Our switch customers want a 100G LR4 plug-in transceiver, the QSFP28 kind, for 10 km over a pair of single-mode fibres. Plan on 100,000 a year. Technicians swap these in live racks, with ports side by side and in stacked rows and every neighbour plugged in. So it has to come out one-handed with no tool and less than 30 N of pull, whatever they grip has to bear that pull, and the latch must reset itself. The fibre plugs and boots stick out about 35 mm in front. Keep it under 130 mm overall and 50 g.

The cage and plugs are fixed. The body in the cage is 18.35 x 8.5 mm (SFF-8661), with a stop face 48.2 mm behind the front nose and body ends 4.2 mm past that. The cage has a spring flap each side that catches 29.6 mm ahead of the stop, and a 90 N tug must not pull the module out. The card edge is 16.4 x 1.0 mm, its middle 2.75 mm above the underside, 19 contacts a side at 0.8 mm, reaching 2.5 mm past the stop. Plugging in pushes on it with up to 60 N. In front it takes duplex LC plugs: 4.69 mm square openings, 6.25 mm apart, about 6 N of spring force each. A heat sink rides on top and wants that face flat within 0.075 mm. Power is 3.5 W at most from 3.3 V, with the case at 0 to 70 °C. The lanes run at 25.78 GBd, and a full switch still has to pass EN 55032 Class A.

The optics will eat most of the budget, so metalwork, seals and grip together should stay under €5 a module. We're a module assembly shop with no clean room, so we can't open or align anything optical here. Our toolmaker will build tools with one side-moving core at most.

---

**What the cage, the plugs and the hand ask for**

I measure z up from the underside of the nose and y rearward from the line where nose meets body. The body lies from z 1.0 to 9.5 and the stop face at y 48.2. The load cases are:

- 60 N on the card edge, going in.
- 6 N on each optical receptacle from its plug.
- 90 N on the latched module.
- 30 N on the grip.
- 3.5 W, which must leave through the top.

I assume cage flaps of 0.25 mm sheet that press with 10 N each. Both figures need confirming on the cages.

**Main choices**

| Question | Options | Decision |
|---|---|---|
| Release | Swinging bail, or a straight-pull loop | Loop. A bail that clears 35 mm of plug and boot sweeps a 35 mm arc into the next row |
| Where to split the body | Thin lid at the bottom, or a seam on the optical axis | Axis, z 4.7. With a low lid the receptacles' round grooves are undercuts, which need more side cores |
| Optics to card | Rigid joint, or flex circuits | Flex. A rigid joint sends the 60 N of insertion into the optical boxes |
| Body | Machined, or die-cast | Cast. Ten minutes of machining a set is 16,700 hours a year |
| Seam shielding | More screws, or a conductive bead | Bead. Half a wavelength at 25.8 GHz is 5.8 mm, and there is no room for screws that close |

**Two castings around the optical axis**

The shell is the frame. It carries the port block, the rear horns and the screw bosses. The one side core forms both LC ports; the cover holds only the lower half of their last 3.4 mm. They have no draft, since the standard's size must hold along their length, so that core needs a good polish.

The LC latch room reaches z 9.0. The nose therefore stands at z 10.0, 0.5 above the body, to leave 1.0 mm of metal over it behind the latch windows, or 0.85 under the two marks.

Zinc suits walls down to 0.6 mm and cored holes of about 1.4 mm. Aluminium would be lighter, but the 50 g limit doesn't require it. Three M1.6 x 5 thread-forming screws enter from below, which keeps the top plain for the heat sink and saves tapping.

**Holding by shoulders, releasing by a slider**

The flaps catch on square shoulders of shell and cover at y 18.6, so a tug bypasses the moving latch. There are four shoulders, each 1.4 mm high. With 0.25 mm flaps, 90 / (4 x 1.4 x 0.25) = 64 MPa, against a yield of roughly 200 MPa for zinc.

A slider of 0.5 mm stainless strip runs in side grooves, its outer faces 0.1 mm inside the body's width. It moves 2.0 mm. Its 30° cam tips pass under the flaps and lift them. A chamfer of 0.45 x 1.5 mm on each shoulder takes the flap the rest of the way. Only 0.75 mm long, it would be so steep that drawing out took 24 N before the connector's grip.

The cam face stands at 9.075 mm from the middle, or 8.975 if the arm lies on its groove floor. The square part of the shoulder ends at 8.725, which leaves 0.25 mm before the arm bends. Four lugs meet the ends of their slots at full stroke, and further pull draws the module out.

Two coil springs return the slider. With 0.3 mm wire, 1.6 mm mean diameter and 9 coils, the rate is 70,000 x 0.3⁴ / (8 x 1.6³ x 9) = 1.9 N/mm each. Compressed 0.7 mm at rest and 2.7 mm at full stroke, the pair gives 2.7 N and 10.4 N. The flaps press the arms on to the groove floors, so both faces rub. Dry, that would be about 2 x 2 x 10 x 0.35 = 14 N on the flat of the cams, and the springs would lose there. A dry-film lubricant on the slider's arms, with friction of 0.15 at most, brings it down to 2 x 2 x 10 x 0.15 = 6 N; its wear has to be tested, and it takes a share of the €5. On the slope the flaps then help.

**A grip that reaches past the boots**

The finger pad begins 36.5 mm ahead of the port face. Two rails carry it, 13.8 mm apart, with the plugs between them. They drop so that the loop's end lies below the fibres. The tab is moulded over two pierced steel tangs. A tang's net section is (5.2 - 2.4) x 0.5 = 1.4 mm², so 15 N gives 11 MPa. The slider's arms run about 1 mm outside the line of pull. At the notches beside the spring seats, where 4.0 mm of height is left, that bends them with up to 15 x 1.0 / (4.0 x 0.5² / 6) = 90 MPa.

**Keeping the card's push out of the optics**

The card rests on ledges of the cover. Notches in its edges fit round the shell's two rear bosses, where crush ribs bite 0.04 mm and take out the end play. The 60 N bends each boss by 30 x 4.85 = 146 N mm. With a section modulus of 3.8 mm³ that is about 38 MPa.

Each receptacle's flange sits in its own groove with 0.05 mm of play, so plug forces go into the castings. The flexes bow between box and card and can give about 0.27 mm.

**Heat up, noise in**

Soft pads, squeezed by 20%, join the chips to the shell and both faces of each optical box to shell and cover. At an assumed 3 W/m K, the transmit chip's 0.9 W through 25 mm² and 1.2 mm costs 14 K.

On each side a lip of the cover squeezes a conductive bead in the shell. A conductive ring sits round each receptacle. The slot above the card can't be closed with metal because of the tracks, so an absorber fills most of it. Gaps of 0.45 mm over the card's edges and 0.3 mm under its tracks stay open.

**Pieces and processes**

| Piece | Material | Process and what it asks |
|---|---|---|
| Shell | Zinc, copper and nickel plated | Die casting with one slide; draft on deep faces, no undercuts inside |
| Cover | Zinc, copper and nickel plated | Plain two-part casting die; open tray |
| Latch slider | Stainless steel 304 | Progressive die; one thickness, inside bend radius 0.5; dry-film lubricant on the arms only, clear of the tab's tangs |
| Pull tab | TPU | Moulded over the slider; holes to key it |
| Return springs, 2 | Hard-drawn stainless steel wire | Coiled; about 3.3 mm solid against 4.2 mm at full stroke |
| Board | Low-loss laminate, 10 layers | Etched, bevelled, reflowed; fast pairs over ground |
| Ring gaskets, 2 | Conductive silicone | Compression moulded |
| Seam gaskets, 2 | Conductive silicone | Transfer moulded |
| Thermal pads, 6; absorber | Filled silicone | Die-cut sheet, rounded corners |
| Labels, 2 | White polyester | Die-cut, self-adhesive |

**Bought sealed**

With no clean room, the transmitter and receiver come as sealed, aligned boxes with their LC receptacles. Their ledges are ordered level with the card, whose middle lies 0.95 mm under the optical axis. Retimers, flexes and screws are also bought.

**Closing it from below**

1. Mould the tab on the slider.
2. Reflow the board, solder on flexes and boxes, and slip on the ring gaskets.
3. Lay the shell on its top. Stick in its pads, absorber and beads.
4. Lay in the board and boxes, pressing the notches on to the ribs.
5. Put the springs on the slider's prongs and lower the slider. Ramps in the shell shorten the springs as they enter.
6. Stick the other two pads in the cover, close it and drive the screws.
7. Calibrate, test hot and cold, and label.

**Check against the brief**

| Target | Verdict |
|---|---|
| 100,000 a year | Served by casting, stamping, moulding and die-cutting |
| Under 130 mm | Met: 117.8, or 119.8 with the latch pulled |
| Under 50 g | Met: 43 g |
| Cage, card and LC sizes | Met as drawn for body, card outline and ports; the card's 19 contacts a side at 0.8 mm aren't in the model yet. The side label adds 0.05 to the width |
| One hand, no tool, under 30 N | To be tested in the cage, with only 3 N to spare on the assumed flaps: lifting them and pressing the springs takes 2 x 10 x (tan(30° + 9°) + 0.15) + 8 = 27 N. With a dry slider it would be 2 x 10 x (tan(30° + 19°) + 0.35) + 8 = 38 N. Drawing out then takes 2 x 10 x tan(17° + 19°) = 15 N plus the grip of connector, heat sink and cage springs, which together must stay under 15 N; otherwise the shoulders need a longer chamfer |
| Grip bears 30 N | Steel at about 130 MPa, against a yield of roughly 210 MPa: 90 + 8 MPa from sideways bending and tension, and 15 x 3.0 / (0.5 x 4.0² / 6) = 34 MPa because the pad lies 3.0 mm below the middle of the notched section. The tab's stretch and its hold on the tangs are to be tested |
| Latch resets itself | To be tested in the cage: 6 N of drag against 10.4 N of springs. If the lubricant wears off, drag rises to 14 N and the latch can stay open, so a film that fails the wear test must give way to a tougher coating |
| 90 N tug | Shoulders at 64 MPa; the path through plugs and screws is to be tested |
| 60 N insertion | Bosses at 38 MPa; to be tested with the crush ribs |
| 6 N per plug | Met: about 1.2 MPa on the flange, against zinc's 200 MPa |
| Top flat within 0.075 | To be measured on plated castings; it is tighter than die casters usually promise, so the top may need coining or grinding before plating |
| 3.5 W at 3.3 V | Open. Boxes and retimers are budgeted at 1.5 + 0.45 + 0.9 + 0.6 = 3.45 W, which leaves 0.05 W for controller, cooler driver and converter losses. These must be added up from data sheets; if they take more, a thriftier box or retimer is needed. Then to be tested |
| 0 to 70 °C; 10 km | To be tested |
| EN 55032 Class A | To be tested in a full switch |
| €5 for metalwork, seals and grip | Not costed; served by cast zinc, cored screw holes and a one-piece slider |
| One side core; no clean room | Met |

The tightest point is the flap's release. With bending and every tolerance against it, I estimate only 0.01 mm between cam and square shoulder. A deeper chamfer would gain margin but take holding face; its depth must be settled on measured cages before the dies are cut. The web under the rear screw heads is only 0.75 mm. One flap also wipes the side label at every insertion, so the label has to be recessed or moved out of its path. Controller and cooler driver have yet to be placed on the modelled board. The pin orders of controller, cooler driver and retimers must be checked against their data sheets before boards are ordered.

design.py (build123d, millimetres) builds the pieces and their assembly, and ends with product, the parts list, where each made piece names the folder of its shop programs. Its other words: bodies: what moves as one, the first standing still; joins: how the copies of a body hold; joints: a tree, each at 0 in the pose drawn; stops: copies that meet at the end of a range; springs: their two ends; order: each copy with the way it comes from, and how far; show: about six seconds of the product at work; stands: false if it is held, hung or bolted down; mounted: what a wall, door or bench holds; part_of: the larger machine; yearly: how many are made in a year; spec: the ratings, loads, sizes and flows of such a product; tools: tool points with their payload.

FILE: design.py
"""100G QSFP28 LR4 optical transceiver. The ports face -y, and the nose begins at y = 0."""
from math import radians, tan

from build123d import *


# Body, to QSFP (SFF-8661)
WIDTH, HEIGHT, BELLY = 18.35, 8.5, 1.0
HALF, TOP, NOSE_TOP, NOSE = WIDTH / 2, BELLY + HEIGHT, 10.0, -9.7
STOP = 48.2  # face between the horns, which meets the cage's stop tab
TIP, SHOULDER, CARD_END, WALL_END = STOP + 4.2, STOP - 29.6, STOP + 2.5, STOP - 3.2
HORN_W, HORN_Z, HORN_R, EDGE_R = 0.8, 7.3, 0.5, 0.2
RAIL_Z, CAM_NOTCH_Z = (2.5, 8.0), (3.9, 6.6)  # the slider's track, and the notch between the shoulders
LEAD_OFF_W, LEAD_OFF_L = 0.45, 1.5  # chamfer that takes a lifted flap past its shoulder
RELIEF_W, RELIEF_D, RELIEF_Y = 1.1, 1.4, (31.0, 47.4)  # along the top edge of the +x side
SEAM = 4.7  # joint of the halves, and optical axis
DRAFT, CORE_DRAFT, PLAY = 0.6, 3, 0.1

# Port block, to LC duplex (IEC 61754-20)
PORT, PORT_PITCH, CATCH = 4.69, 6.25, -14.1
PORTS = (-PORT_PITCH / 2, PORT_PITCH / 2)
STUB, PORT_END = CATCH + 9.9, CATCH + 8.8
FACE, BLOCK_W, BLOCK_Z, BLOCK_EDGE = -18.5, 14.6, 0.7, 0.4
COLLAR_W, COLLAR = 16.0, NOSE + 1
LIP_GAP, LIP_Z, CATCH_Z, KEYWAY, WINDOW_L = 3.8, 7.7, 9.0, 2.7, 3.0
FOOT_W, FOOT_H = 5.2, 0.6  # clears the plug's lower corners
SCOOP_Y, SCOOP_R = -15.9, 1.6
MOUTH_EDGE, CATCH_EDGE = 0.2, 0.3  # chamfers
MARK_Y, MARK_W, MARK_L, MARK_D = -9.4, 2.2, 1.7, 0.15

# Latch slider
STRIP, BEND_R, STROKE, ARM_PLAY, CAM_PLAY = 0.5, 0.5, 2.0, 0.15, 0.2
ARM_Z, CAM_Z = (RAIL_Z[0] + ARM_PLAY, RAIL_Z[1] - ARM_PLAY), (CAM_NOTCH_Z[0] + CAM_PLAY, CAM_NOTCH_Z[1] - CAM_PLAY)
CHEEK_X, ARM_X, HOLLOW_X = 7.75, HALF - PLAY - STRIP / 2, 7.9  # middle of the strip; with all their play the arms stay within the body's width
JOG_Y, RAMP_Y, CAM_Y, CAM_END, TANG_END = -10.6, 11.8, SHOULDER, SHOULDER + 2.6, -25.0
JOG_ANGLE, RAMP_ANGLE, CAM_ANGLE = 45, 25, 30
ARM_PATH = [
    (CHEEK_X, TANG_END), (CHEEK_X, JOG_Y), (ARM_X, JOG_Y + (ARM_X - CHEEK_X) / tan(radians(JOG_ANGLE))),
    (ARM_X, RAMP_Y), (HOLLOW_X, RAMP_Y + (ARM_X - HOLLOW_X) / tan(radians(RAMP_ANGLE))),
    (HOLLOW_X, CAM_Y), (ARM_X, CAM_Y + (ARM_X - HOLLOW_X) / tan(radians(CAM_ANGLE))), (ARM_X, CAM_END)]
BRIDGE_Y, BRIDGE_Z, CHEEK_TOP, TANG_Z = (-17.8, -11.0), 0.0, 9.2, (2.1, 7.3)
KEY_D, KEYS = 1.2, [(y, z) for y in (-21.3, -23.6) for z in (3.45, 5.95)]  # holes that key the tab
LUG_Y, LUG_H = (15.4, 17.4), 0.7  # stop lugs behind the rails
SEAT_Y, SEAT_X, PRONG_W, PRONG_L = (-1.4, 0.0), 6.4, 0.7, 1.5  # spring seat
NOTCH = 0.6  # bend reliefs beside the seat
SEAT_FOOT = ARM_Z[1] - STRIP - BEND_R
ARM_END = SHOULDER - 0.5
UPPER_EDGE = [  # of the arm, seen from the side: y, z, corner radius
    (TANG_END, TANG_Z[1], 0.8), (-17.2, TANG_Z[1], 0.3), (-16.2, CHEEK_TOP, 1.5), (BRIDGE_Y[1], CHEEK_TOP, 0.3), (BRIDGE_Y[1], ARM_Z[1], 0.2),
    (SEAT_Y[0] - NOTCH, ARM_Z[1], 0.2), (SEAT_Y[0] - NOTCH, SEAT_FOOT - 0.2, 0.2), (SEAT_Y[0], SEAT_FOOT - 0.2, 0.15), (SEAT_Y[0], SEAT_FOOT, 0),
    (SEAT_Y[1], SEAT_FOOT, 0), (SEAT_Y[1], SEAT_FOOT - 0.2, 0.15), (SEAT_Y[1] + NOTCH, SEAT_FOOT - 0.2, 0.2), (SEAT_Y[1] + NOTCH, ARM_Z[1], 0.2),
    (LUG_Y[0], ARM_Z[1], 0.1), (LUG_Y[0], ARM_Z[1] + LUG_H, 0.2), (LUG_Y[1], ARM_Z[1] + LUG_H, 0.2), (LUG_Y[1], ARM_Z[1], 0.1),
    (ARM_END, ARM_Z[1], 0.3), (ARM_END, CAM_Z[1], 0.2), (CAM_END, CAM_Z[1], 0.3)]
LOWER_EDGE = [
    (CAM_END, CAM_Z[0], 0.3), (ARM_END, CAM_Z[0], 0.2), (ARM_END, ARM_Z[0], 0.3),
    (LUG_Y[1], ARM_Z[0], 0.1), (LUG_Y[1], ARM_Z[0] - LUG_H, 0.2), (LUG_Y[0], ARM_Z[0] - LUG_H, 0.2), (LUG_Y[0], ARM_Z[0], 0.1), (BRIDGE_Y[1], ARM_Z[0], 0.2),
    (BRIDGE_Y[1], BRIDGE_Z + STRIP + BEND_R, 0), (BRIDGE_Y[0], BRIDGE_Z + STRIP + BEND_R, 0),
    (BRIDGE_Y[0], 1.5, 0.2), (-16.9, 1.5, 0.2), (-16.9, TANG_Z[0], 0.2), (TANG_END, TANG_Z[0], 0.8)]
GROOVE_X, HOLLOW_FLOOR, CAM_POCKET = ARM_X - STRIP / 2 - PLAY, HOLLOW_X - STRIP / 2 - PLAY, CAM_END + 0.3

# Return springs, which together press with 2.7 N at rest and 10 N at full stroke
SPRING_D, SPRING_WIRE, SPRING_COILS, SPRING_FREE, SPRING_L = 1.9, 0.3, 9, 6.9, 6.2
SPRING_X, SPRING_Z, SPRING_Y = 7.3, ARM_Z[1] - STRIP / 2, SEAT_Y[0] - SPRING_L
LOADING_L, LOADING_H = 0.75, 1.5  # ramp that shortens a spring as it enters its pocket

# Pull tab
TAB_W, RAIL_W, RAIL_H, TAB_ROOT, TAB_END, TAB_R, TAB_EDGE = 17.8, 2.0, 2.5, -19.7, -65.4, 4.6, 0.35
WAVE = [(TAB_ROOT, 8.4, 0), (-27, 8.4, 40), (-37.5, 7.5, 15), (-46.5, 2.9, 15), (TAB_END, 3.3, 0)]  # top of a rail
HEEL_Y, HEEL_Z = -26.5, 1.0
PAD_Y, PAD_Z, PAD_R, RIM_R = (-62.3, -55.0), (1.1, 2.2), 2.0, 2.5

# Optical boxes, flexes and gaskets
BARREL_D, BARREL_Y, FERRULE_D = 2.9, STUB - 4, 1.25
CORD, CORD_BORE, GLAND_D, GLAND_Y = 0.8, 2.8, 4.15, (-4.7, -3.7)
GLAND_MOUTH, GLAND_LEAD = 4.7, 1.0  # the groove opens toward the seam, so that the halves don't nip the gasket
FLANGE_D, FLANGE_Y, FLANGE_PLAY = 3.9, (-3.05, -2.35), 0.05
BOX_W, BOX_Z, BOX_Y, RING_D, RING_L, LEDGE_L = 5.8, (-2.1, 3.1), (2.2, 15.2), 4.0, 0.7, 1.3  # one outline for both boxes
FLEX_W, FLEX_T, FLEX_Y, FLEX_LAP = 5.4, 0.12, 20.6, 1.2  # FLEX_Y: middle of the solder lap on the board
FLEX_RUN, FLEX_R, FLEX_ANGLE = 0.3, 10 * FLEX_T, 39  # straight beyond the solder, then a bow with 0.27 of slack

# Board: card edge to SFF-8661
CARD_W, CARD_T, CARD_BEVEL, CARD_Y, NECK_W, NECK_Y = 16.4, 1.0, 0.3, 18.6, 12.3, 23.2
CARD_Z = BELLY + 2.75  # the card's middle, level with the slot of the host's QSFP connector
CARD_UNDER, CARD_TOP = CARD_Z - CARD_T / 2, CARD_Z + CARD_T / 2
BOARD_W, LEDGE_Y = 15.5, NECK_Y - 0.4  # between the neck and the screws; where the cover's ledges begin
CHIP, CHIP_H, CHIP_Y = 5.5, 1.0, 25.6

# Thermal pads
BOX_PAD, BOX_PAD_T, CHIP_PAD, CHIP_PAD_T, PAD_CORNER = (5.0, 12.0), 1.0, (5.0, 5.0), 1.5, 0.5
PAD_SQUEEZE = 0.2  # of their thickness; each box floats between two, so that only its saddle aligns it
CHIP_LAND = CARD_TOP + CHIP_H + (1 - PAD_SQUEEZE) * CHIP_PAD_T

# The absorber fills the slot over the card, and presses a card of 0.9 to 1.1 on to the cover's ledges
ABSORBER, ABSORBER_T = (13.4, 2.0), 1.0
ABSORBER_Y, ABSORBER_LAND = WALL_END - PLAY - ABSORBER[1] / 2, CARD_TOP + (1 - PAD_SQUEEZE) * ABSORBER_T

# Inside of the halves
ROOM_W, BAY_W, ROOM_Y, ROOF, FLOOR = 13.8, 12.6, (1.0, WALL_END - 1), TOP - 0.9, BELLY + 0.8  # the optical boxes lie in the narrower bay
ROOM_R, BLEND, TRACK_GAP = 0.8, 0.4, 0.3  # the cover clears the board's tracks
SCREW_D, SCREW_L, HEAD_D, HEAD_H, BOSS_D = 1.6, 5, 3.2, 1.3, 3.2
BOSS_X, BOSS_Y, NOTCH_R = 6.6, 38.5, BOSS_D / 2 + PLAY
RIB_R, RIB_BITE, RIB_LEAD = 0.3, 0.04, 0.25  # crush ribs on the bosses bite into the board's notches, so that it has no end play
SCREWS = [(0, -1.2, 2.9), (-BOSS_X, BOSS_Y, 2.5), (BOSS_X, BOSS_Y, 2.5)]  # x, y, seat of the head
PILOT_D, PILOT_END = (1.47, 1.37), SCREW_L + 0.55  # cored hole at mouth and floor, and its end above the seat
PILOT_LEAD = 0.5  # wider lead-in of the holes in the bosses, which keeps their core pins short

# Stepped seam: on each side a lip of the cover rises into the shell and squeezes a conductive bead by 20%
LIP_W, LIP_H, LIP_PLAY, BEAD_W, BEAD_H = 0.6, 0.5, 0.05, 0.5, 0.75
BEAD_LAND = SEAM + LIP_H + (1 - PAD_SQUEEZE) * BEAD_H
LIP_X, LIP_Y = ((BAY_W + LIP_W) / 2, (BOARD_W + LIP_W) / 2 + PLAY), (ROOM_Y[0] + 0.3, LEDGE_Y - LIP_W / 2, BOSS_Y - NOTCH_R - LIP_W)
LIP_PATH = [(LIP_X[0], LIP_Y[0]), (LIP_X[0], LIP_Y[1]), (LIP_X[1], LIP_Y[1]), (LIP_X[1], LIP_Y[2])]

# Labels
LABEL_T, LABEL_CORNER, SIDE_LABEL, SIDE_LABEL_AT = 0.05, 1.0, (22.5, 5.6), (33.3, 4.7)
RATING_LABEL, RATING_Y, RECESS = (13.0, 28.0), 19.0, 0.15

UPRIGHT, HANGING = (Align.CENTER, Align.CENTER, Align.MIN), (Align.CENTER, Align.CENTER, Align.MAX)


def rounded(points):
    """A face through (u, v, corner radius)."""
    with BuildSketch() as face:
        Polygon(*[p[:2] for p in points], align=None)
        for u, v, r in points:
            if r:
                fillet(face.vertices().sort_by_distance((u, v, 0))[0], r)
    return face.sketch


def across(points, width, mode=Mode.ADD):
    """Extrudes a side view (y, z, corner radius) to a width about the middle."""
    extrude(Plane.YZ * rounded(points), width / 2, both=True, mode=mode)


def prism(width, ys, zs, xs=(0,), r=0, draft=0, blend=0, mode=Mode.SUBTRACT):
    """A pocket or pad at each of xs, from the first height to the second, narrowing by its draft."""
    way = 1 if zs[1] > zs[0] else -1
    with BuildSketch(Plane((0, 0, zs[0]), x_dir=(way, 0, 0), z_dir=(0, 0, way))) as plan:
        with Locations(*[(way * x, sum(ys) / 2) for x in xs]):
            Rectangle(width, ys[1] - ys[0])
        if r:
            fillet(plan.vertices(), r)
    with BuildPart() as solid:
        extrude(plan.sketch, abs(zs[1] - zs[0]), taper=draft)
        if blend:
            fillet(solid.edges().group_by(Axis.Z)[-(way > 0)], blend)
    add(solid.part, mode=mode)


def sides(x0, x1, ys, zs, **more):
    """The same on both sides, from x0 to x1."""
    prism(x1 - x0, ys, zs, (-(x0 + x1) / 2, (x0 + x1) / 2), **more)


def rod(d, ys, xs=(0,), z=0, mode=Mode.ADD):
    """A cylinder along y at each of xs."""
    with Locations(*[(x, sum(ys) / 2, z) for x in xs]):
        Cylinder(d / 2, ys[1] - ys[0], rotation=(90, 0, 0), mode=mode)


def cut_tracks_and_saddles(way):
    """What shell (1) and cover (-1) share: the slider's track, and the seats of the receptacles."""
    rail, notch = RAIL_Z[way > 0], CAM_NOTCH_Z[way > 0]
    sides(GROOVE_X, HALF + 1, (NOSE - 1, SHOULDER), (SEAM, rail), draft=DRAFT)
    sides(HOLLOW_FLOOR, HALF + 1, (RAMP_Y - STROKE - 0.4, SHOULDER), (SEAM, rail), draft=DRAFT)
    sides(HOLLOW_FLOOR, HALF + 1, (SHOULDER - 1, CAM_POCKET), (SEAM, notch), draft=DRAFT)
    sides(HOLLOW_FLOOR + 0.04, HOLLOW_X + STRIP / 2 + PLAY, (LUG_Y[0] - STROKE, LUG_Y[1]), (rail, rail + way * LUG_H))
    with BuildSketch(Plane.XY.offset(SEAM)) as lead_off:
        Polygon((HALF - 2 * LEAD_OFF_W, SHOULDER - LEAD_OFF_L), (HALF, SHOULDER - LEAD_OFF_L), (HALF, SHOULDER + LEAD_OFF_L), align=None)
        mirror(about=Plane.YZ)
    extrude(lead_off.sketch, abs(rail - SEAM), dir=(0, 0, way), mode=Mode.SUBTRACT)
    rod(GLAND_D, GLAND_Y, PORTS, SEAM, Mode.SUBTRACT)
    with BuildSketch(Plane.XZ.offset(-GLAND_Y[1])) as mouths:
        with Locations(*[(x, SEAM + way * GLAND_LEAD / 2) for x in PORTS]):
            Trapezoid(GLAND_MOUTH, GLAND_LEAD, 60, rotation=90 - 90 * way)
    extrude(mouths.sketch, GLAND_Y[1] - GLAND_Y[0], dir=(0, -1, 0), mode=Mode.SUBTRACT)
    rod(FLANGE_D + 2 * PLAY, (FLANGE_Y[0] - FLANGE_PLAY, FLANGE_Y[1]), PORTS, SEAM, Mode.SUBTRACT)
    rod(BARREL_D + PLAY, (PORT_END - 0.2, ROOM_Y[0] + 0.5), PORTS, SEAM, Mode.SUBTRACT)


def cut_room(end, z):
    """The bay of the optical boxes, and behind it the room of the board."""
    for width, ys in ((BAY_W, (ROOM_Y[0], CHIP_Y)), (ROOM_W, (NECK_Y, end))):
        prism(width, ys, (SEAM, z), r=ROOM_R, draft=CORE_DRAFT, blend=BLEND)


def lip_runs(width):
    """The straight runs of a strip along the lip: x0, x1, (y0, y1)."""
    return [(a[0] - width / 2, b[0] + width / 2, (a[1] - width / 2, b[1] + width / 2)) for a, b in zip(LIP_PATH, LIP_PATH[1:])]


def port_cores():
    """The room in both LC ports for plug, latch and ears; without draft, since the standard's size holds all along."""
    low, high = SEAM - PORT / 2, SEAM + PORT / 2
    with BuildPart() as cores:
        with BuildSketch(Plane.XZ.offset(-FACE)):
            for width, z0, z1 in ((PORT, low, high), (FOOT_W, low, low + FOOT_H), (LIP_GAP, high, LIP_Z), (PORT, LIP_Z, CATCH_Z)):
                with Locations(*[(x, (z0 + z1) / 2) for x in PORTS]):
                    Rectangle(width, z1 - z0)
        extrude(amount=FACE - PORT_END)
        with BuildSketch(Plane.XZ.offset(-FACE - MOUTH_EDGE)):
            with Locations(*[(x, SEAM + FOOT_H / 2) for x in PORTS]):
                Rectangle(PORT, PORT - FOOT_H)
        extrude(amount=MOUTH_EDGE, taper=-45)
    return cores.part


def make_shell():
    rail, lean = RAIL_Z[1], tan(radians(DRAFT))
    with BuildPart() as shell:
        # body, nose and horns
        across([(NOSE, rail, 0), (NOSE, NOSE_TOP, 0), (0, NOSE_TOP, 0), (0, TOP, 0), (TIP, TOP, 0.5), (TIP, HORN_Z, 0.3), (WALL_END, HORN_Z, 0),
                (WALL_END, SEAM, 0), (COLLAR - 0.04, SEAM, 0), (COLLAR - 0.08, rail, 0)], WIDTH)
        prism(WIDTH, (NOSE - 1, TIP + 1), (SEAM, NOSE_TOP), draft=DRAFT, mode=Mode.INTERSECT)
        tops = shell.faces().filter_by(Plane.XY).filter_by_position(Axis.Z, TOP, NOSE_TOP)
        fillet([edge for edge in tops.edges() if abs(edge.center().X) > HALF - 1], EDGE_R)
        prism(WIDTH - 2 * HORN_W, (STOP, TIP + 1), (TOP, HORN_Z), r=HORN_R)
        cut_tracks_and_saddles(1)
        # port block, and the collar that the cover embraces
        prism(COLLAR_W, (NOSE, COLLAR), (rail, 0), draft=DRAFT, mode=Mode.ADD)
        with BuildSketch(Plane.XZ.offset(-FACE)) as section:
            right = [(BLOCK_W / 2 - lean * abs(z - LIP_Z), z) for z in (BLOCK_Z, LIP_Z, NOSE_TOP)]
            Polygon(*right, *[(-x, z) for x, z in reversed(right)], align=None)
            levels = section.vertices().group_by(Axis.Y)
            fillet(levels[0] + levels[-1], BLOCK_EDGE)
        extrude(amount=FACE - NOSE - 0.2)
        across([(FACE - 1, LIP_Z, 0), (SCOOP_Y, LIP_Z, SCOOP_R), (SCOOP_Y, NOSE_TOP, 0), (FACE - 1, NOSE_TOP, 0)], WIDTH, Mode.SUBTRACT)
        add(port_cores(), mode=Mode.SUBTRACT)
        prism(PORT, (CATCH, CATCH + WINDOW_L), (NOSE_TOP, CATCH_Z), PORTS)
        prism(KEYWAY, (FACE, CATCH), (NOSE_TOP, CATCH_Z), PORTS)
        prism(KEYWAY + 2 * CATCH_EDGE, (FACE, CATCH + 1), (NOSE_TOP, NOSE_TOP - CATCH_EDGE), PORTS, draft=45)
        with BuildSketch(Plane.XY.offset(NOSE_TOP)):  # arrows: light out, light in
            for x, way in zip(PORTS, (-1, 1)):
                base, point = MARK_Y - way * MARK_L / 2, MARK_Y + way * MARK_L / 2
                Polygon((x - way * MARK_W / 2, base), (x + way * MARK_W / 2, base), (x, point), align=None)
        extrude(amount=-MARK_D, mode=Mode.SUBTRACT)
        # room for the electronics, with lands that press the absorber and the chips' pads
        cut_room(WALL_END - ABSORBER[1] - 2 * PLAY, ROOF)
        prism(ROOM_W, (BOSS_Y + 1, WALL_END + 1), (SEAM, ABSORBER_LAND))
        prism(ROOM_W + 0.4, (CHIP_Y - CHIP / 2 - 0.2, CHIP_Y + CHIP / 2 + 0.2), (ROOF, CHIP_LAND), draft=CORE_DRAFT, mode=Mode.ADD)
        # rebate for the cover's lip and the bead
        for _, x, (y0, y1) in lip_runs(LIP_W + 2 * LIP_PLAY):
            prism(2 * x, (y0, y1 + 1), (SEAM, BEAD_LAND))
        # spring pockets, with their loading ramps
        for x, z in ((HALF, rail), (SPRING_X + SPRING_D / 2 + PLAY, SPRING_Z + SPRING_D / 2 + PLAY)):
            sides(SPRING_X - SPRING_D / 2 - 2 * PLAY, x, (SPRING_Y - 0.04, SEAT_Y[1] + 2 * PLAY), (SEAM, z), draft=DRAFT)
        ramp = Plane.YZ * rounded([(SPRING_Y - LOADING_L, SEAM, 0), (SPRING_Y, SEAM, 0), (SPRING_Y, SEAM + LOADING_H, 0)])
        for side in (-1, 1):
            extrude(Pos(side * (SPRING_X - SPRING_D / 2 - PLAY)) * ramp, 3, dir=(side, 0, 0), mode=Mode.SUBTRACT)
        # screw bosses, whose ribs locate the board, and cored holes for the screws
        for x, y, _ in SCREWS[1:]:
            with Locations((x, y, CARD_UNDER)):
                Cone(BOSS_D / 2, BOSS_D / 2 + 0.1, ROOF - CARD_UNDER, align=UPRIGHT)
                Cylinder(SCREW_D / 2 + PLAY, PILOT_LEAD, align=UPRIGHT, mode=Mode.SUBTRACT)
            with Locations(*[(x, y + way * (NOTCH_R + RIB_BITE - RIB_R), CARD_UNDER + RIB_LEAD) for way in (-1, 1)]):
                Cylinder(RIB_R, ROOF - CARD_UNDER - RIB_LEAD, align=UPRIGHT)
                Cone(RIB_R / 3, RIB_R, RIB_LEAD, align=HANGING)
        for x, y, seat in SCREWS:
            mouth = CARD_UNDER + PILOT_LEAD if x else SEAM
            with Locations((x, y, mouth)):
                Cone(PILOT_D[0] / 2, PILOT_D[1] / 2, seat + PILOT_END - mouth, align=UPRIGHT, mode=Mode.SUBTRACT)
        prism(2 * RELIEF_W, RELIEF_Y, (TOP, TOP - RELIEF_D), (HALF,))
    return shell.part

def make_cover():
    rail = RAIL_Z[0]
    with BuildPart() as cover:
        # body and nose, whose cheeks embrace the collar
        across([(NOSE, rail, 0), (NOSE, 0, 0), (0, 0, 0), (0, BELLY, 0), (WALL_END - 0.05, BELLY, 0.6), (WALL_END, SEAM, 0), (COLLAR, SEAM, 0), (COLLAR, rail, 0)], WIDTH)
        prism(WIDTH, (NOSE - 1, TIP), (SEAM, 0), draft=DRAFT, mode=Mode.INTERSECT)
        prism(COLLAR_W, (NOSE - 1, COLLAR), (0, rail))
        cut_tracks_and_saddles(-1)
        # lower half of the ports, room, bosses, the board's ledges and the lips
        prism(PORT, (COLLAR - 1, PORT_END), (SEAM, SEAM - PORT / 2), PORTS)
        cut_room(ROOM_Y[1], FLOOR)
        prism(ROOM_W, (ROOM_Y[1] - 1, WALL_END + 1), (SEAM, CARD_UNDER - TRACK_GAP))
        for x, y, _ in SCREWS[1:]:
            with Locations((x, y, FLOOR)):
                Cone(BOSS_D / 2 + 0.9, BOSS_D / 2 + 0.4, CARD_UNDER - FLOOR, align=UPRIGHT)
        prism(BOARD_W + 2 * PLAY, (LEDGE_Y, BOSS_Y), (SEAM, CARD_UNDER))
        prism(CARD_W + 2 * PLAY, (BOSS_Y - NOTCH_R, WALL_END + 1), (SEAM, CARD_UNDER))
        for run in lip_runs(LIP_W):
            sides(*run, (SEAM, SEAM + LIP_H), mode=Mode.ADD)
        # ribs that close the spring pockets and locate the cover, screw seats, label recess
        sides(SPRING_X - SPRING_D / 2 - PLAY, GROOVE_X, (SPRING_Y + PLAY / 2, SEAT_Y[1] + PLAY), (SEAM, SPRING_Z - SPRING_D / 2 - PLAY), draft=DRAFT, mode=Mode.ADD)
        for x, y, seat in SCREWS:
            with Locations((x, y, seat)):
                Cylinder(HEAD_D / 2 + PLAY, seat, align=HANGING, mode=Mode.SUBTRACT)
                Cylinder(SCREW_D / 2 + PLAY, SEAM, mode=Mode.SUBTRACT)
        prism(RATING_LABEL[0] + 1, (RATING_Y - RATING_LABEL[1] / 2 - 0.5, RATING_Y + RATING_LABEL[1] / 2 + 0.5), (BELLY, BELLY + RECESS), r=1)
    return cover.part


def strip_section(points, thickness=STRIP, radius=BEND_R):
    """The bent strip about a middle line."""
    with BuildSketch() as section:
        with BuildLine():
            FilletPolyline(*points, radius=radius + thickness / 2)
        trace(line_width=thickness)
    return section.sketch


def make_slider():
    with BuildPart() as slider:
        # one arm, from its plan and its side view
        extrude(strip_section(ARM_PATH), CHEEK_TOP, dir=(0, 0, 1))
        across(UPPER_EDGE + LOWER_EDGE, 2 * WIDTH, Mode.INTERSECT)
        with Locations(*[(CHEEK_X, y, z) for y, z in KEYS]):
            Cylinder(KEY_D / 2, 2 * STRIP, rotation=(0, 90, 0), mode=Mode.SUBTRACT)
        # half of the bridge, and the spring's seat with its prong
        middle = BRIDGE_Z + STRIP / 2
        for points, ys in (([(0, middle), (CHEEK_X, middle), (CHEEK_X, middle + 0.9)], BRIDGE_Y), ([(ARM_X, SEAT_FOOT - 0.1), (ARM_X, SPRING_Z), (SEAT_X, SPRING_Z)], SEAT_Y)):
            extrude(Plane.XZ.offset(-ys[0]) * strip_section(points), ys[1] - ys[0], dir=(0, 1, 0))
        prism(PRONG_W, (SEAT_Y[0] - PRONG_L, SEAT_Y[1]), (ARM_Z[1] - STRIP, ARM_Z[1]), (SPRING_X,), r=0.25, mode=Mode.ADD)
        mirror(about=Plane.YZ)
    return slider.part


def tab_underside(lift=0):
    """Side view of the tab's lower edge, from its end to its root."""
    rail = [(y, z - RAIL_H + lift, r) for y, z, r in WAVE[:1:-1]]
    return rail + [(HEEL_Y, WAVE[1][1] - RAIL_H + lift, 1.2), (HEEL_Y + 0.1, HEEL_Z + 1 + lift, 0.6), (HEEL_Y + 3.3, HEEL_Z + lift, 4), (TAB_ROOT, HEEL_Z + lift, 1.5 * (not lift))]


def tab_body():
    """The pull tab as the mould shapes it."""
    with BuildPart() as tab:
        # rails and rim, with rounded edges
        prism(TAB_W, (TAB_END + 0.01, 0), (0, NOSE_TOP), r=TAB_R, draft=DRAFT, mode=Mode.ADD)
        prism(TAB_W - 2 * RAIL_W + 0.2, (PAD_Y[0], 0), (NOSE_TOP, 0), r=RIM_R, draft=DRAFT)
        across(WAVE + tab_underside(), WIDTH, Mode.INTERSECT)
        walls = tab.faces().filter_by(lambda f: abs(f.normal_at().Z) < 0.02 and (abs(f.normal_at().X) > 0.1 or f.center().Y < PAD_Y[1]))
        fillet([e for e in walls.edges() if sum(e in f.edges() for f in walls) == 1], TAB_EDGE)
        # finger pad
        with BuildSketch(Plane.XY.offset(PAD_Z[0])):
            half, inner = TAB_W / 2 - RAIL_W / 2, TAB_W / 2 - RAIL_W + 0.05
            add(rounded([(-half, PAD_Y[0] - 1, TAB_R), (half, PAD_Y[0] - 1, TAB_R), (half, PAD_Y[1] + PAD_R, 0), (-half, PAD_Y[1] + PAD_R, 0)]))
            with Locations((0, PAD_Y[1])):
                RectangleRounded(2 * inner, 3 * PAD_R, PAD_R, align=(Align.CENTER, Align.MIN), mode=Mode.SUBTRACT)
        extrude(amount=PAD_Z[1] - PAD_Z[0])
    return tab.part


def make_pull_tab():
    with BuildPart() as tab:
        add(tab_body())
        add(make_slider(), mode=Mode.SUBTRACT)
    return tab.part


def make_spring():
    with BuildPart() as spring:
        with BuildSketch():
            Circle(SPRING_D / 2)
            Circle(SPRING_D / 2 - SPRING_WIRE, mode=Mode.SUBTRACT)
        extrude(amount=SPRING_L)
    return spring.part


def board_outline():
    """x, y, corner radius; a notch on each side takes a screw boss."""
    x, y, r = BOSS_X, BOSS_Y, NOTCH_R
    right = [(NECK_W / 2, CARD_Y, 0), (NECK_W / 2, NECK_Y, 0.5), (BOARD_W / 2, NECK_Y, 0), (BOARD_W / 2, y - r, 0), (x - r, y - r, r - 0.05), (x - r, y + r, r - 0.05),
             (CARD_W / 2, y + r, 0), (CARD_W / 2, CARD_END, 0.3)]
    return right + [(-u, v, r) for u, v, r in reversed(right)]


def make_board():
    with BuildPart() as board:
        extrude(rounded(board_outline()), CARD_T, dir=(0, 0, 1))
        for z, way in ((0, 1), (CARD_T, -1)):
            across([(CARD_END, z, 0), (CARD_END - CARD_BEVEL, z, 0), (CARD_END, z + way * CARD_BEVEL, 0)], WIDTH, Mode.SUBTRACT)
    return board.part


def make_retimer():
    with BuildPart() as chip:
        Box(CHIP, CHIP, CHIP_H, align=UPRIGHT)
    return chip.part


def make_optical_box():
    """Transmitter or receiver, about its optical axis: LC receptacle with sleeve and fibre stub, welded ring, sealed box, ceramic ledge level with the card."""
    with BuildPart() as box:
        rod(BARREL_D, (BARREL_Y, BOX_Y[0]))
        rod(FERRULE_D, (BARREL_Y, STUB), mode=Mode.SUBTRACT)
        chamfer(box.edges().group_by(Axis.Y)[0], 0.2)
        rod(FLANGE_D, FLANGE_Y)
        rod(RING_D, (BOX_Y[0] - RING_L, BOX_Y[0]))
        prism(BOX_W, BOX_Y, BOX_Z, r=0.5, mode=Mode.ADD)
        prism(FLEX_W, (BOX_Y[1] - 1, BOX_Y[1] + LEDGE_L), (CARD_UNDER - SEAM, CARD_TOP - SEAM), mode=Mode.ADD)
    return box.part


def make_flex():
    """Laps on ledge and board, with a bow of slack between them."""
    heel = (FLEX_R + FLEX_T / 2) * tan(radians(FLEX_ANGLE / 2))
    start, end = BOX_Y[1] + LEDGE_L + heel, FLEX_Y - FLEX_LAP / 2 - FLEX_RUN - heel
    bow = [(BOX_Y[1] + PLAY, 0), (start, 0), ((start + end) / 2, (end - start) / 2 * tan(radians(FLEX_ANGLE))), (end, 0), (FLEX_Y + FLEX_LAP / 2, 0)]
    with BuildPart() as flex:
        extrude(Plane.YZ * strip_section([(y, z + FLEX_T / 2) for y, z in bow], FLEX_T, FLEX_R), FLEX_W / 2, both=True)
    return flex.part


def make_gasket():
    with BuildPart() as gasket:
        Torus((CORD_BORE + CORD) / 2, CORD / 2)
    return gasket.part


def make_seam_gasket():
    """The bead of the +x side; turned over, it fits the other."""
    with BuildPart() as bead:
        for x0, x1, ys in lip_runs(BEAD_W):
            prism(x1 - x0, ys, (-BEAD_H / 2, BEAD_H / 2), ((x0 + x1) / 2,), mode=Mode.ADD)
    return bead.part


def die_cut(size, thickness, r):
    with BuildPart() as piece:
        with BuildSketch():
            RectangleRounded(*size, r)
        extrude(amount=thickness)
    return piece.part


def make_box_pad():
    return die_cut(BOX_PAD, BOX_PAD_T, PAD_CORNER)


def make_chip_pad():
    return die_cut(CHIP_PAD, CHIP_PAD_T, PAD_CORNER)


def make_absorber():
    return die_cut(ABSORBER, ABSORBER_T, PAD_CORNER)


def make_side_label():
    return die_cut(SIDE_LABEL, LABEL_T, LABEL_CORNER)


def make_rating_label():
    return die_cut(RATING_LABEL, LABEL_T, LABEL_CORNER)


def make_screw():
    """Thread-forming, DIN 7500 C, M1.6 x 5."""
    with BuildPart() as screw:
        Cylinder(HEAD_D / 2, HEAD_H, align=UPRIGHT)
        fillet(screw.edges().sort_by(Axis.Z)[-1], 0.7)
        Cylinder(SCREW_D / 2, SCREW_L, align=HANGING)
        with Locations((0, 0, HEAD_H)):
            for size in ((1.6, 0.4), (0.4, 1.6)):
                Box(*size, 1.4, mode=Mode.SUBTRACT)
    return screw.part


if __name__ == "__main__":
    spring, retimer, optical_box, flex = make_spring(), make_retimer(), make_optical_box(), make_flex()
    gasket, bead, box_pad, chip_pad, screw = make_gasket(), make_seam_gasket(), make_box_pad(), make_chip_pad(), make_screw()
    assembly = Compound(children=[
        Location() * make_shell(),  # Shell-1
        Location() * make_cover(),  # Cover-1
        Location() * make_slider(),  # Latch slider-1
        Location() * make_pull_tab(),  # Pull tab-1
        *[Location((x, SPRING_Y, SPRING_Z), (-90, 0, 0)) * spring for x in (-SPRING_X, SPRING_X)],  # Return spring
        Location((0, 0, CARD_UNDER)) * make_board(),  # Board-1
        Location((PORTS[0], CHIP_Y, CARD_TOP)) * retimer,  # Transmit retimer-1
        Location((PORTS[1], CHIP_Y, CARD_TOP)) * retimer,  # Receive retimer-1
        Location((PORTS[0], 0, SEAM)) * optical_box,  # Transmitter-1
        Location((PORTS[1], 0, SEAM)) * optical_box,  # Receiver-1
        *[Location((x, 0, z), (0, turn, 0)) * flex for x in PORTS for z, turn in ((CARD_TOP, 0), (CARD_UNDER, 180))],  # Flex circuit
        *[Location((x, sum(GLAND_Y) / 2, SEAM), (-90, 0, 0)) * gasket for x in PORTS],  # EMI gasket
        *[Location((0, 0, BEAD_LAND - BEAD_H / 2), (0, turn, 0)) * bead for turn in (0, 180)],  # Seam gasket
        Location((0, ABSORBER_Y, ABSORBER_LAND - ABSORBER_T)) * make_absorber(),  # Absorber-1
        *[Location((x, sum(BOX_Y) / 2, z)) * box_pad for z in (ROOF - BOX_PAD_T, FLOOR) for x in PORTS],  # Box thermal pad
        *[Location((x, CHIP_Y, CHIP_LAND - CHIP_PAD_T)) * chip_pad for x in PORTS],  # Chip thermal pad
        *[Location(at, (180, 0, 0)) * screw for at in SCREWS],  # Screw
        Plane((-HALF, *SIDE_LABEL_AT), x_dir=(0, -1, 0), z_dir=(-1, 0, 0)).location * make_side_label(),  # Side label-1
        Location((0, RATING_Y, BELLY + RECESS - LABEL_T)) * make_rating_label(),  # Rating label-1
    ])

FLEXES = [f"Flex circuit-{n}" for n in (1, 2, 3, 4)]
SHELL_PADS = ["Box thermal pad-1", "Box thermal pad-2", "Chip thermal pad-1", "Chip thermal pad-2", "Absorber-1"]
BEADS = ["Seam gasket-1", "Seam gasket-2"]
COVER_PADS = ["Box thermal pad-3", "Box thermal pad-4"]
BELOW = [0, 0, -1]
product = {
    "name": "100G QSFP28 LR4 optical transceiver",
    "yearly": 100000,
    "part_of": "network switch",
    "stands": False,
    "mounted": ["Shell-1"],  # the host's cage holds both halves by their shoulders
    "pieces": {
        "Shell": {"folder": "shell", "material": "zinc", "finish": "nickel"},
        "Cover": {"folder": "cover", "material": "zinc", "finish": "nickel"},
        "Latch slider": {"folder": "slider", "material": "stainless steel 304", "finish": "stainless steel"},  # dry-film lubricant on the arms
        "Pull tab": {"folder": "pull_tab", "material": "TPU", "finish": "#18287e plastic"},
        "Return spring": {"folder": "spring", "material": "stainless steel 304", "finish": "stainless steel"},
        "Board": {"folder": "board", "material": "FR4", "finish": "green plastic"},  # a low-loss laminate
        "EMI gasket": {"folder": "gasket", "material": "silicone", "finish": "grey rubber"},  # filled with nickel-graphite
        "Seam gasket": {"folder": "seam_gasket", "material": "silicone", "finish": "grey rubber"},  # filled with nickel-graphite
        "Absorber": {"folder": "absorber", "material": "silicone", "finish": "black rubber"},  # filled with insulated iron powder
        "Box thermal pad": {"folder": "box_pad", "material": "silicone", "finish": "pink rubber"},  # filled with ceramic
        "Chip thermal pad": {"folder": "chip_pad", "material": "silicone", "finish": "pink rubber"},  # filled with ceramic
        "Side label": {"folder": "side_label", "material": "PET", "finish": "white plastic"},
        "Rating label": {"folder": "rating_label", "material": "PET", "finish": "white plastic"},
        "Transmitter": {"bought": "TOSA 4 x 25G LAN-WDM lasers with cooler and LC receptacle, 1.5 W", "material": "Kovar", "finish": "gold", "grams": 2.5},
        "Receiver": {"bought": "ROSA 4 x 25G LAN-WDM photodiodes with amplifier and LC receptacle, 0.45 W", "material": "Kovar", "finish": "gold", "grams": 2.3},
        "Transmit retimer": {"bought": "chip, 4 x 25G retimer with laser drivers, BGA-64 5.5 x 5.5, 0.9 W", "finish": "black plastic", "grams": 0.1},
        "Receive retimer": {"bought": "chip, 4 x 25G retimer with limiting amplifiers, BGA-64 5.5 x 5.5, 0.6 W", "finish": "black plastic", "grams": 0.1},
        "Flex circuit": {"bought": "flex circuit, copper on polyimide, 5.4 x 6", "material": "copper", "finish": "#c8781e plastic", "grams": 0.02},
        "Screw": {"bought": "thread-forming pan head screw DIN 7500 C M1.6 x 5", "material": "stainless steel 304", "finish": "stainless steel", "grams": 0.12,
                  "threads": [{"male": True, "d": SCREW_D, "pitch": -0.35, "from": [0, 0, 0], "to": [0, 0, -SCREW_L]}]},
    },
    "bodies": {"module": ["Shell-1"], "latch": ["Latch slider-1", "Pull tab-1"]},
    "joins": [
        ["Pull tab-1", "Latch slider-1", "overmould"],
        ["Transmit retimer-1", "Board-1", "solder"], ["Receive retimer-1", "Board-1", "solder"],
        *[[flex, "Board-1", "solder"] for flex in FLEXES],
        *[[flex, "Transmitter-1", "solder"] for flex in FLEXES[:2]], *[[flex, "Receiver-1", "solder"] for flex in FLEXES[2:]],
        *[[pad, "Shell-1", "glue"] for pad in SHELL_PADS + BEADS], *[[pad, "Cover-1", "glue"] for pad in COVER_PADS],  # they stick by their own tack
        ["Side label-1", "Shell-1", "glue"], ["Side label-1", "Cover-1", "glue"], ["Rating label-1", "Cover-1", "glue"],
    ],
    "joints": [{"name": "release", "type": "slide", "on": "module", "moves": "latch", "at": [0, 0, SPRING_Z], "axis": [0, -1, 0], "range": [0, STROKE]}],
    "stops": [{"joint": "release", "at": at, "between": ["Latch slider-1", "Shell-1"]} for at in (0, STROKE)],  # the lower lugs meet the cover likewise
    "springs": [{"copy": f"Return spring-{n}", "from": ["module", [x, SPRING_Y, SPRING_Z]], "to": ["latch", [x, SEAT_Y[0], SPRING_Z]]} for n, x in ((1, -SPRING_X), (2, SPRING_X))],
    "order": [
        {"put": ["Shell-1"]},
        {"put": SHELL_PADS + BEADS, "from": BELOW, "travel": 10},
        {"group": "engine", "steps": [
            {"put": ["Board-1"]},
            {"put": ["Transmit retimer-1", "Receive retimer-1"], "from": [0, 0, 1], "travel": 5},
            {"put": FLEXES[::2], "from": [0, 0, 1], "travel": 5},
            {"put": ["Transmitter-1", "Receiver-1"], "from": BELOW, "travel": 8},
            {"put": FLEXES[1::2], "from": BELOW, "travel": 5},
            {"put": ["EMI gasket-1", "EMI gasket-2"], "from": [0, -1, 0], "travel": 6}]},
        {"put": ["@engine"], "from": BELOW, "travel": 12},
        {"group": "puller", "steps": [
            {"put": ["Latch slider-1"]},
            {"put": ["Pull tab-1"], "from": [0, -1, 0], "travel": 8},
            {"put": ["Return spring-1", "Return spring-2"], "path": [[0, -1.6, 0], [0, 0, 4]]}]},
        {"put": ["@puller"], "from": BELOW, "travel": 12},  # the ramps shorten the springs as they enter their pockets
        {"group": "lid", "steps": [{"put": ["Cover-1"]}, {"put": COVER_PADS, "from": [0, 0, 1], "travel": 8}]},
        {"put": ["@lid"], "from": BELOW, "travel": 10},
        {"put": ["Screw-1", "Screw-2", "Screw-3"], "from": BELOW, "travel": 9},
        {"put": ["Side label-1"], "from": [-1, 0, 0], "travel": 5},
        {"put": ["Rating label-1"], "from": BELOW, "travel": 5},
    ],
    "show": [{"move": {"release": at}, "seconds": 1.5} for at in (STROKE, 0, STROKE, 0)],
    "spec": {
        "mates": [["Shell-1", "QSFP module"], ["Shell-1", "LC adapter"]],
        "swap": {"pull": [0, -1, 0], "grip": "Pull tab-1", "release": "release", "tools": False},
        "size": [WIDTH, TIP - TAB_END, NOSE_TOP], "grams": 43, "volts": 3.3, "watts": 3.5,
        "loads": [{"joint": "release", "newtons": 30},  # a hand draws the module out
                  {"on": "Board-1", "newtons": 60, "way": [0, -1, 0], "at": [0, CARD_END, CARD_Z]},  # the host's connector, going in
                  *[{"on": box, "newtons": 6, "way": [0, 1, 0], "at": [x, STUB, SEAM]} for box, x in zip(("Transmitter-1", "Receiver-1"), PORTS)]],  # the plugs' springs
    },
}
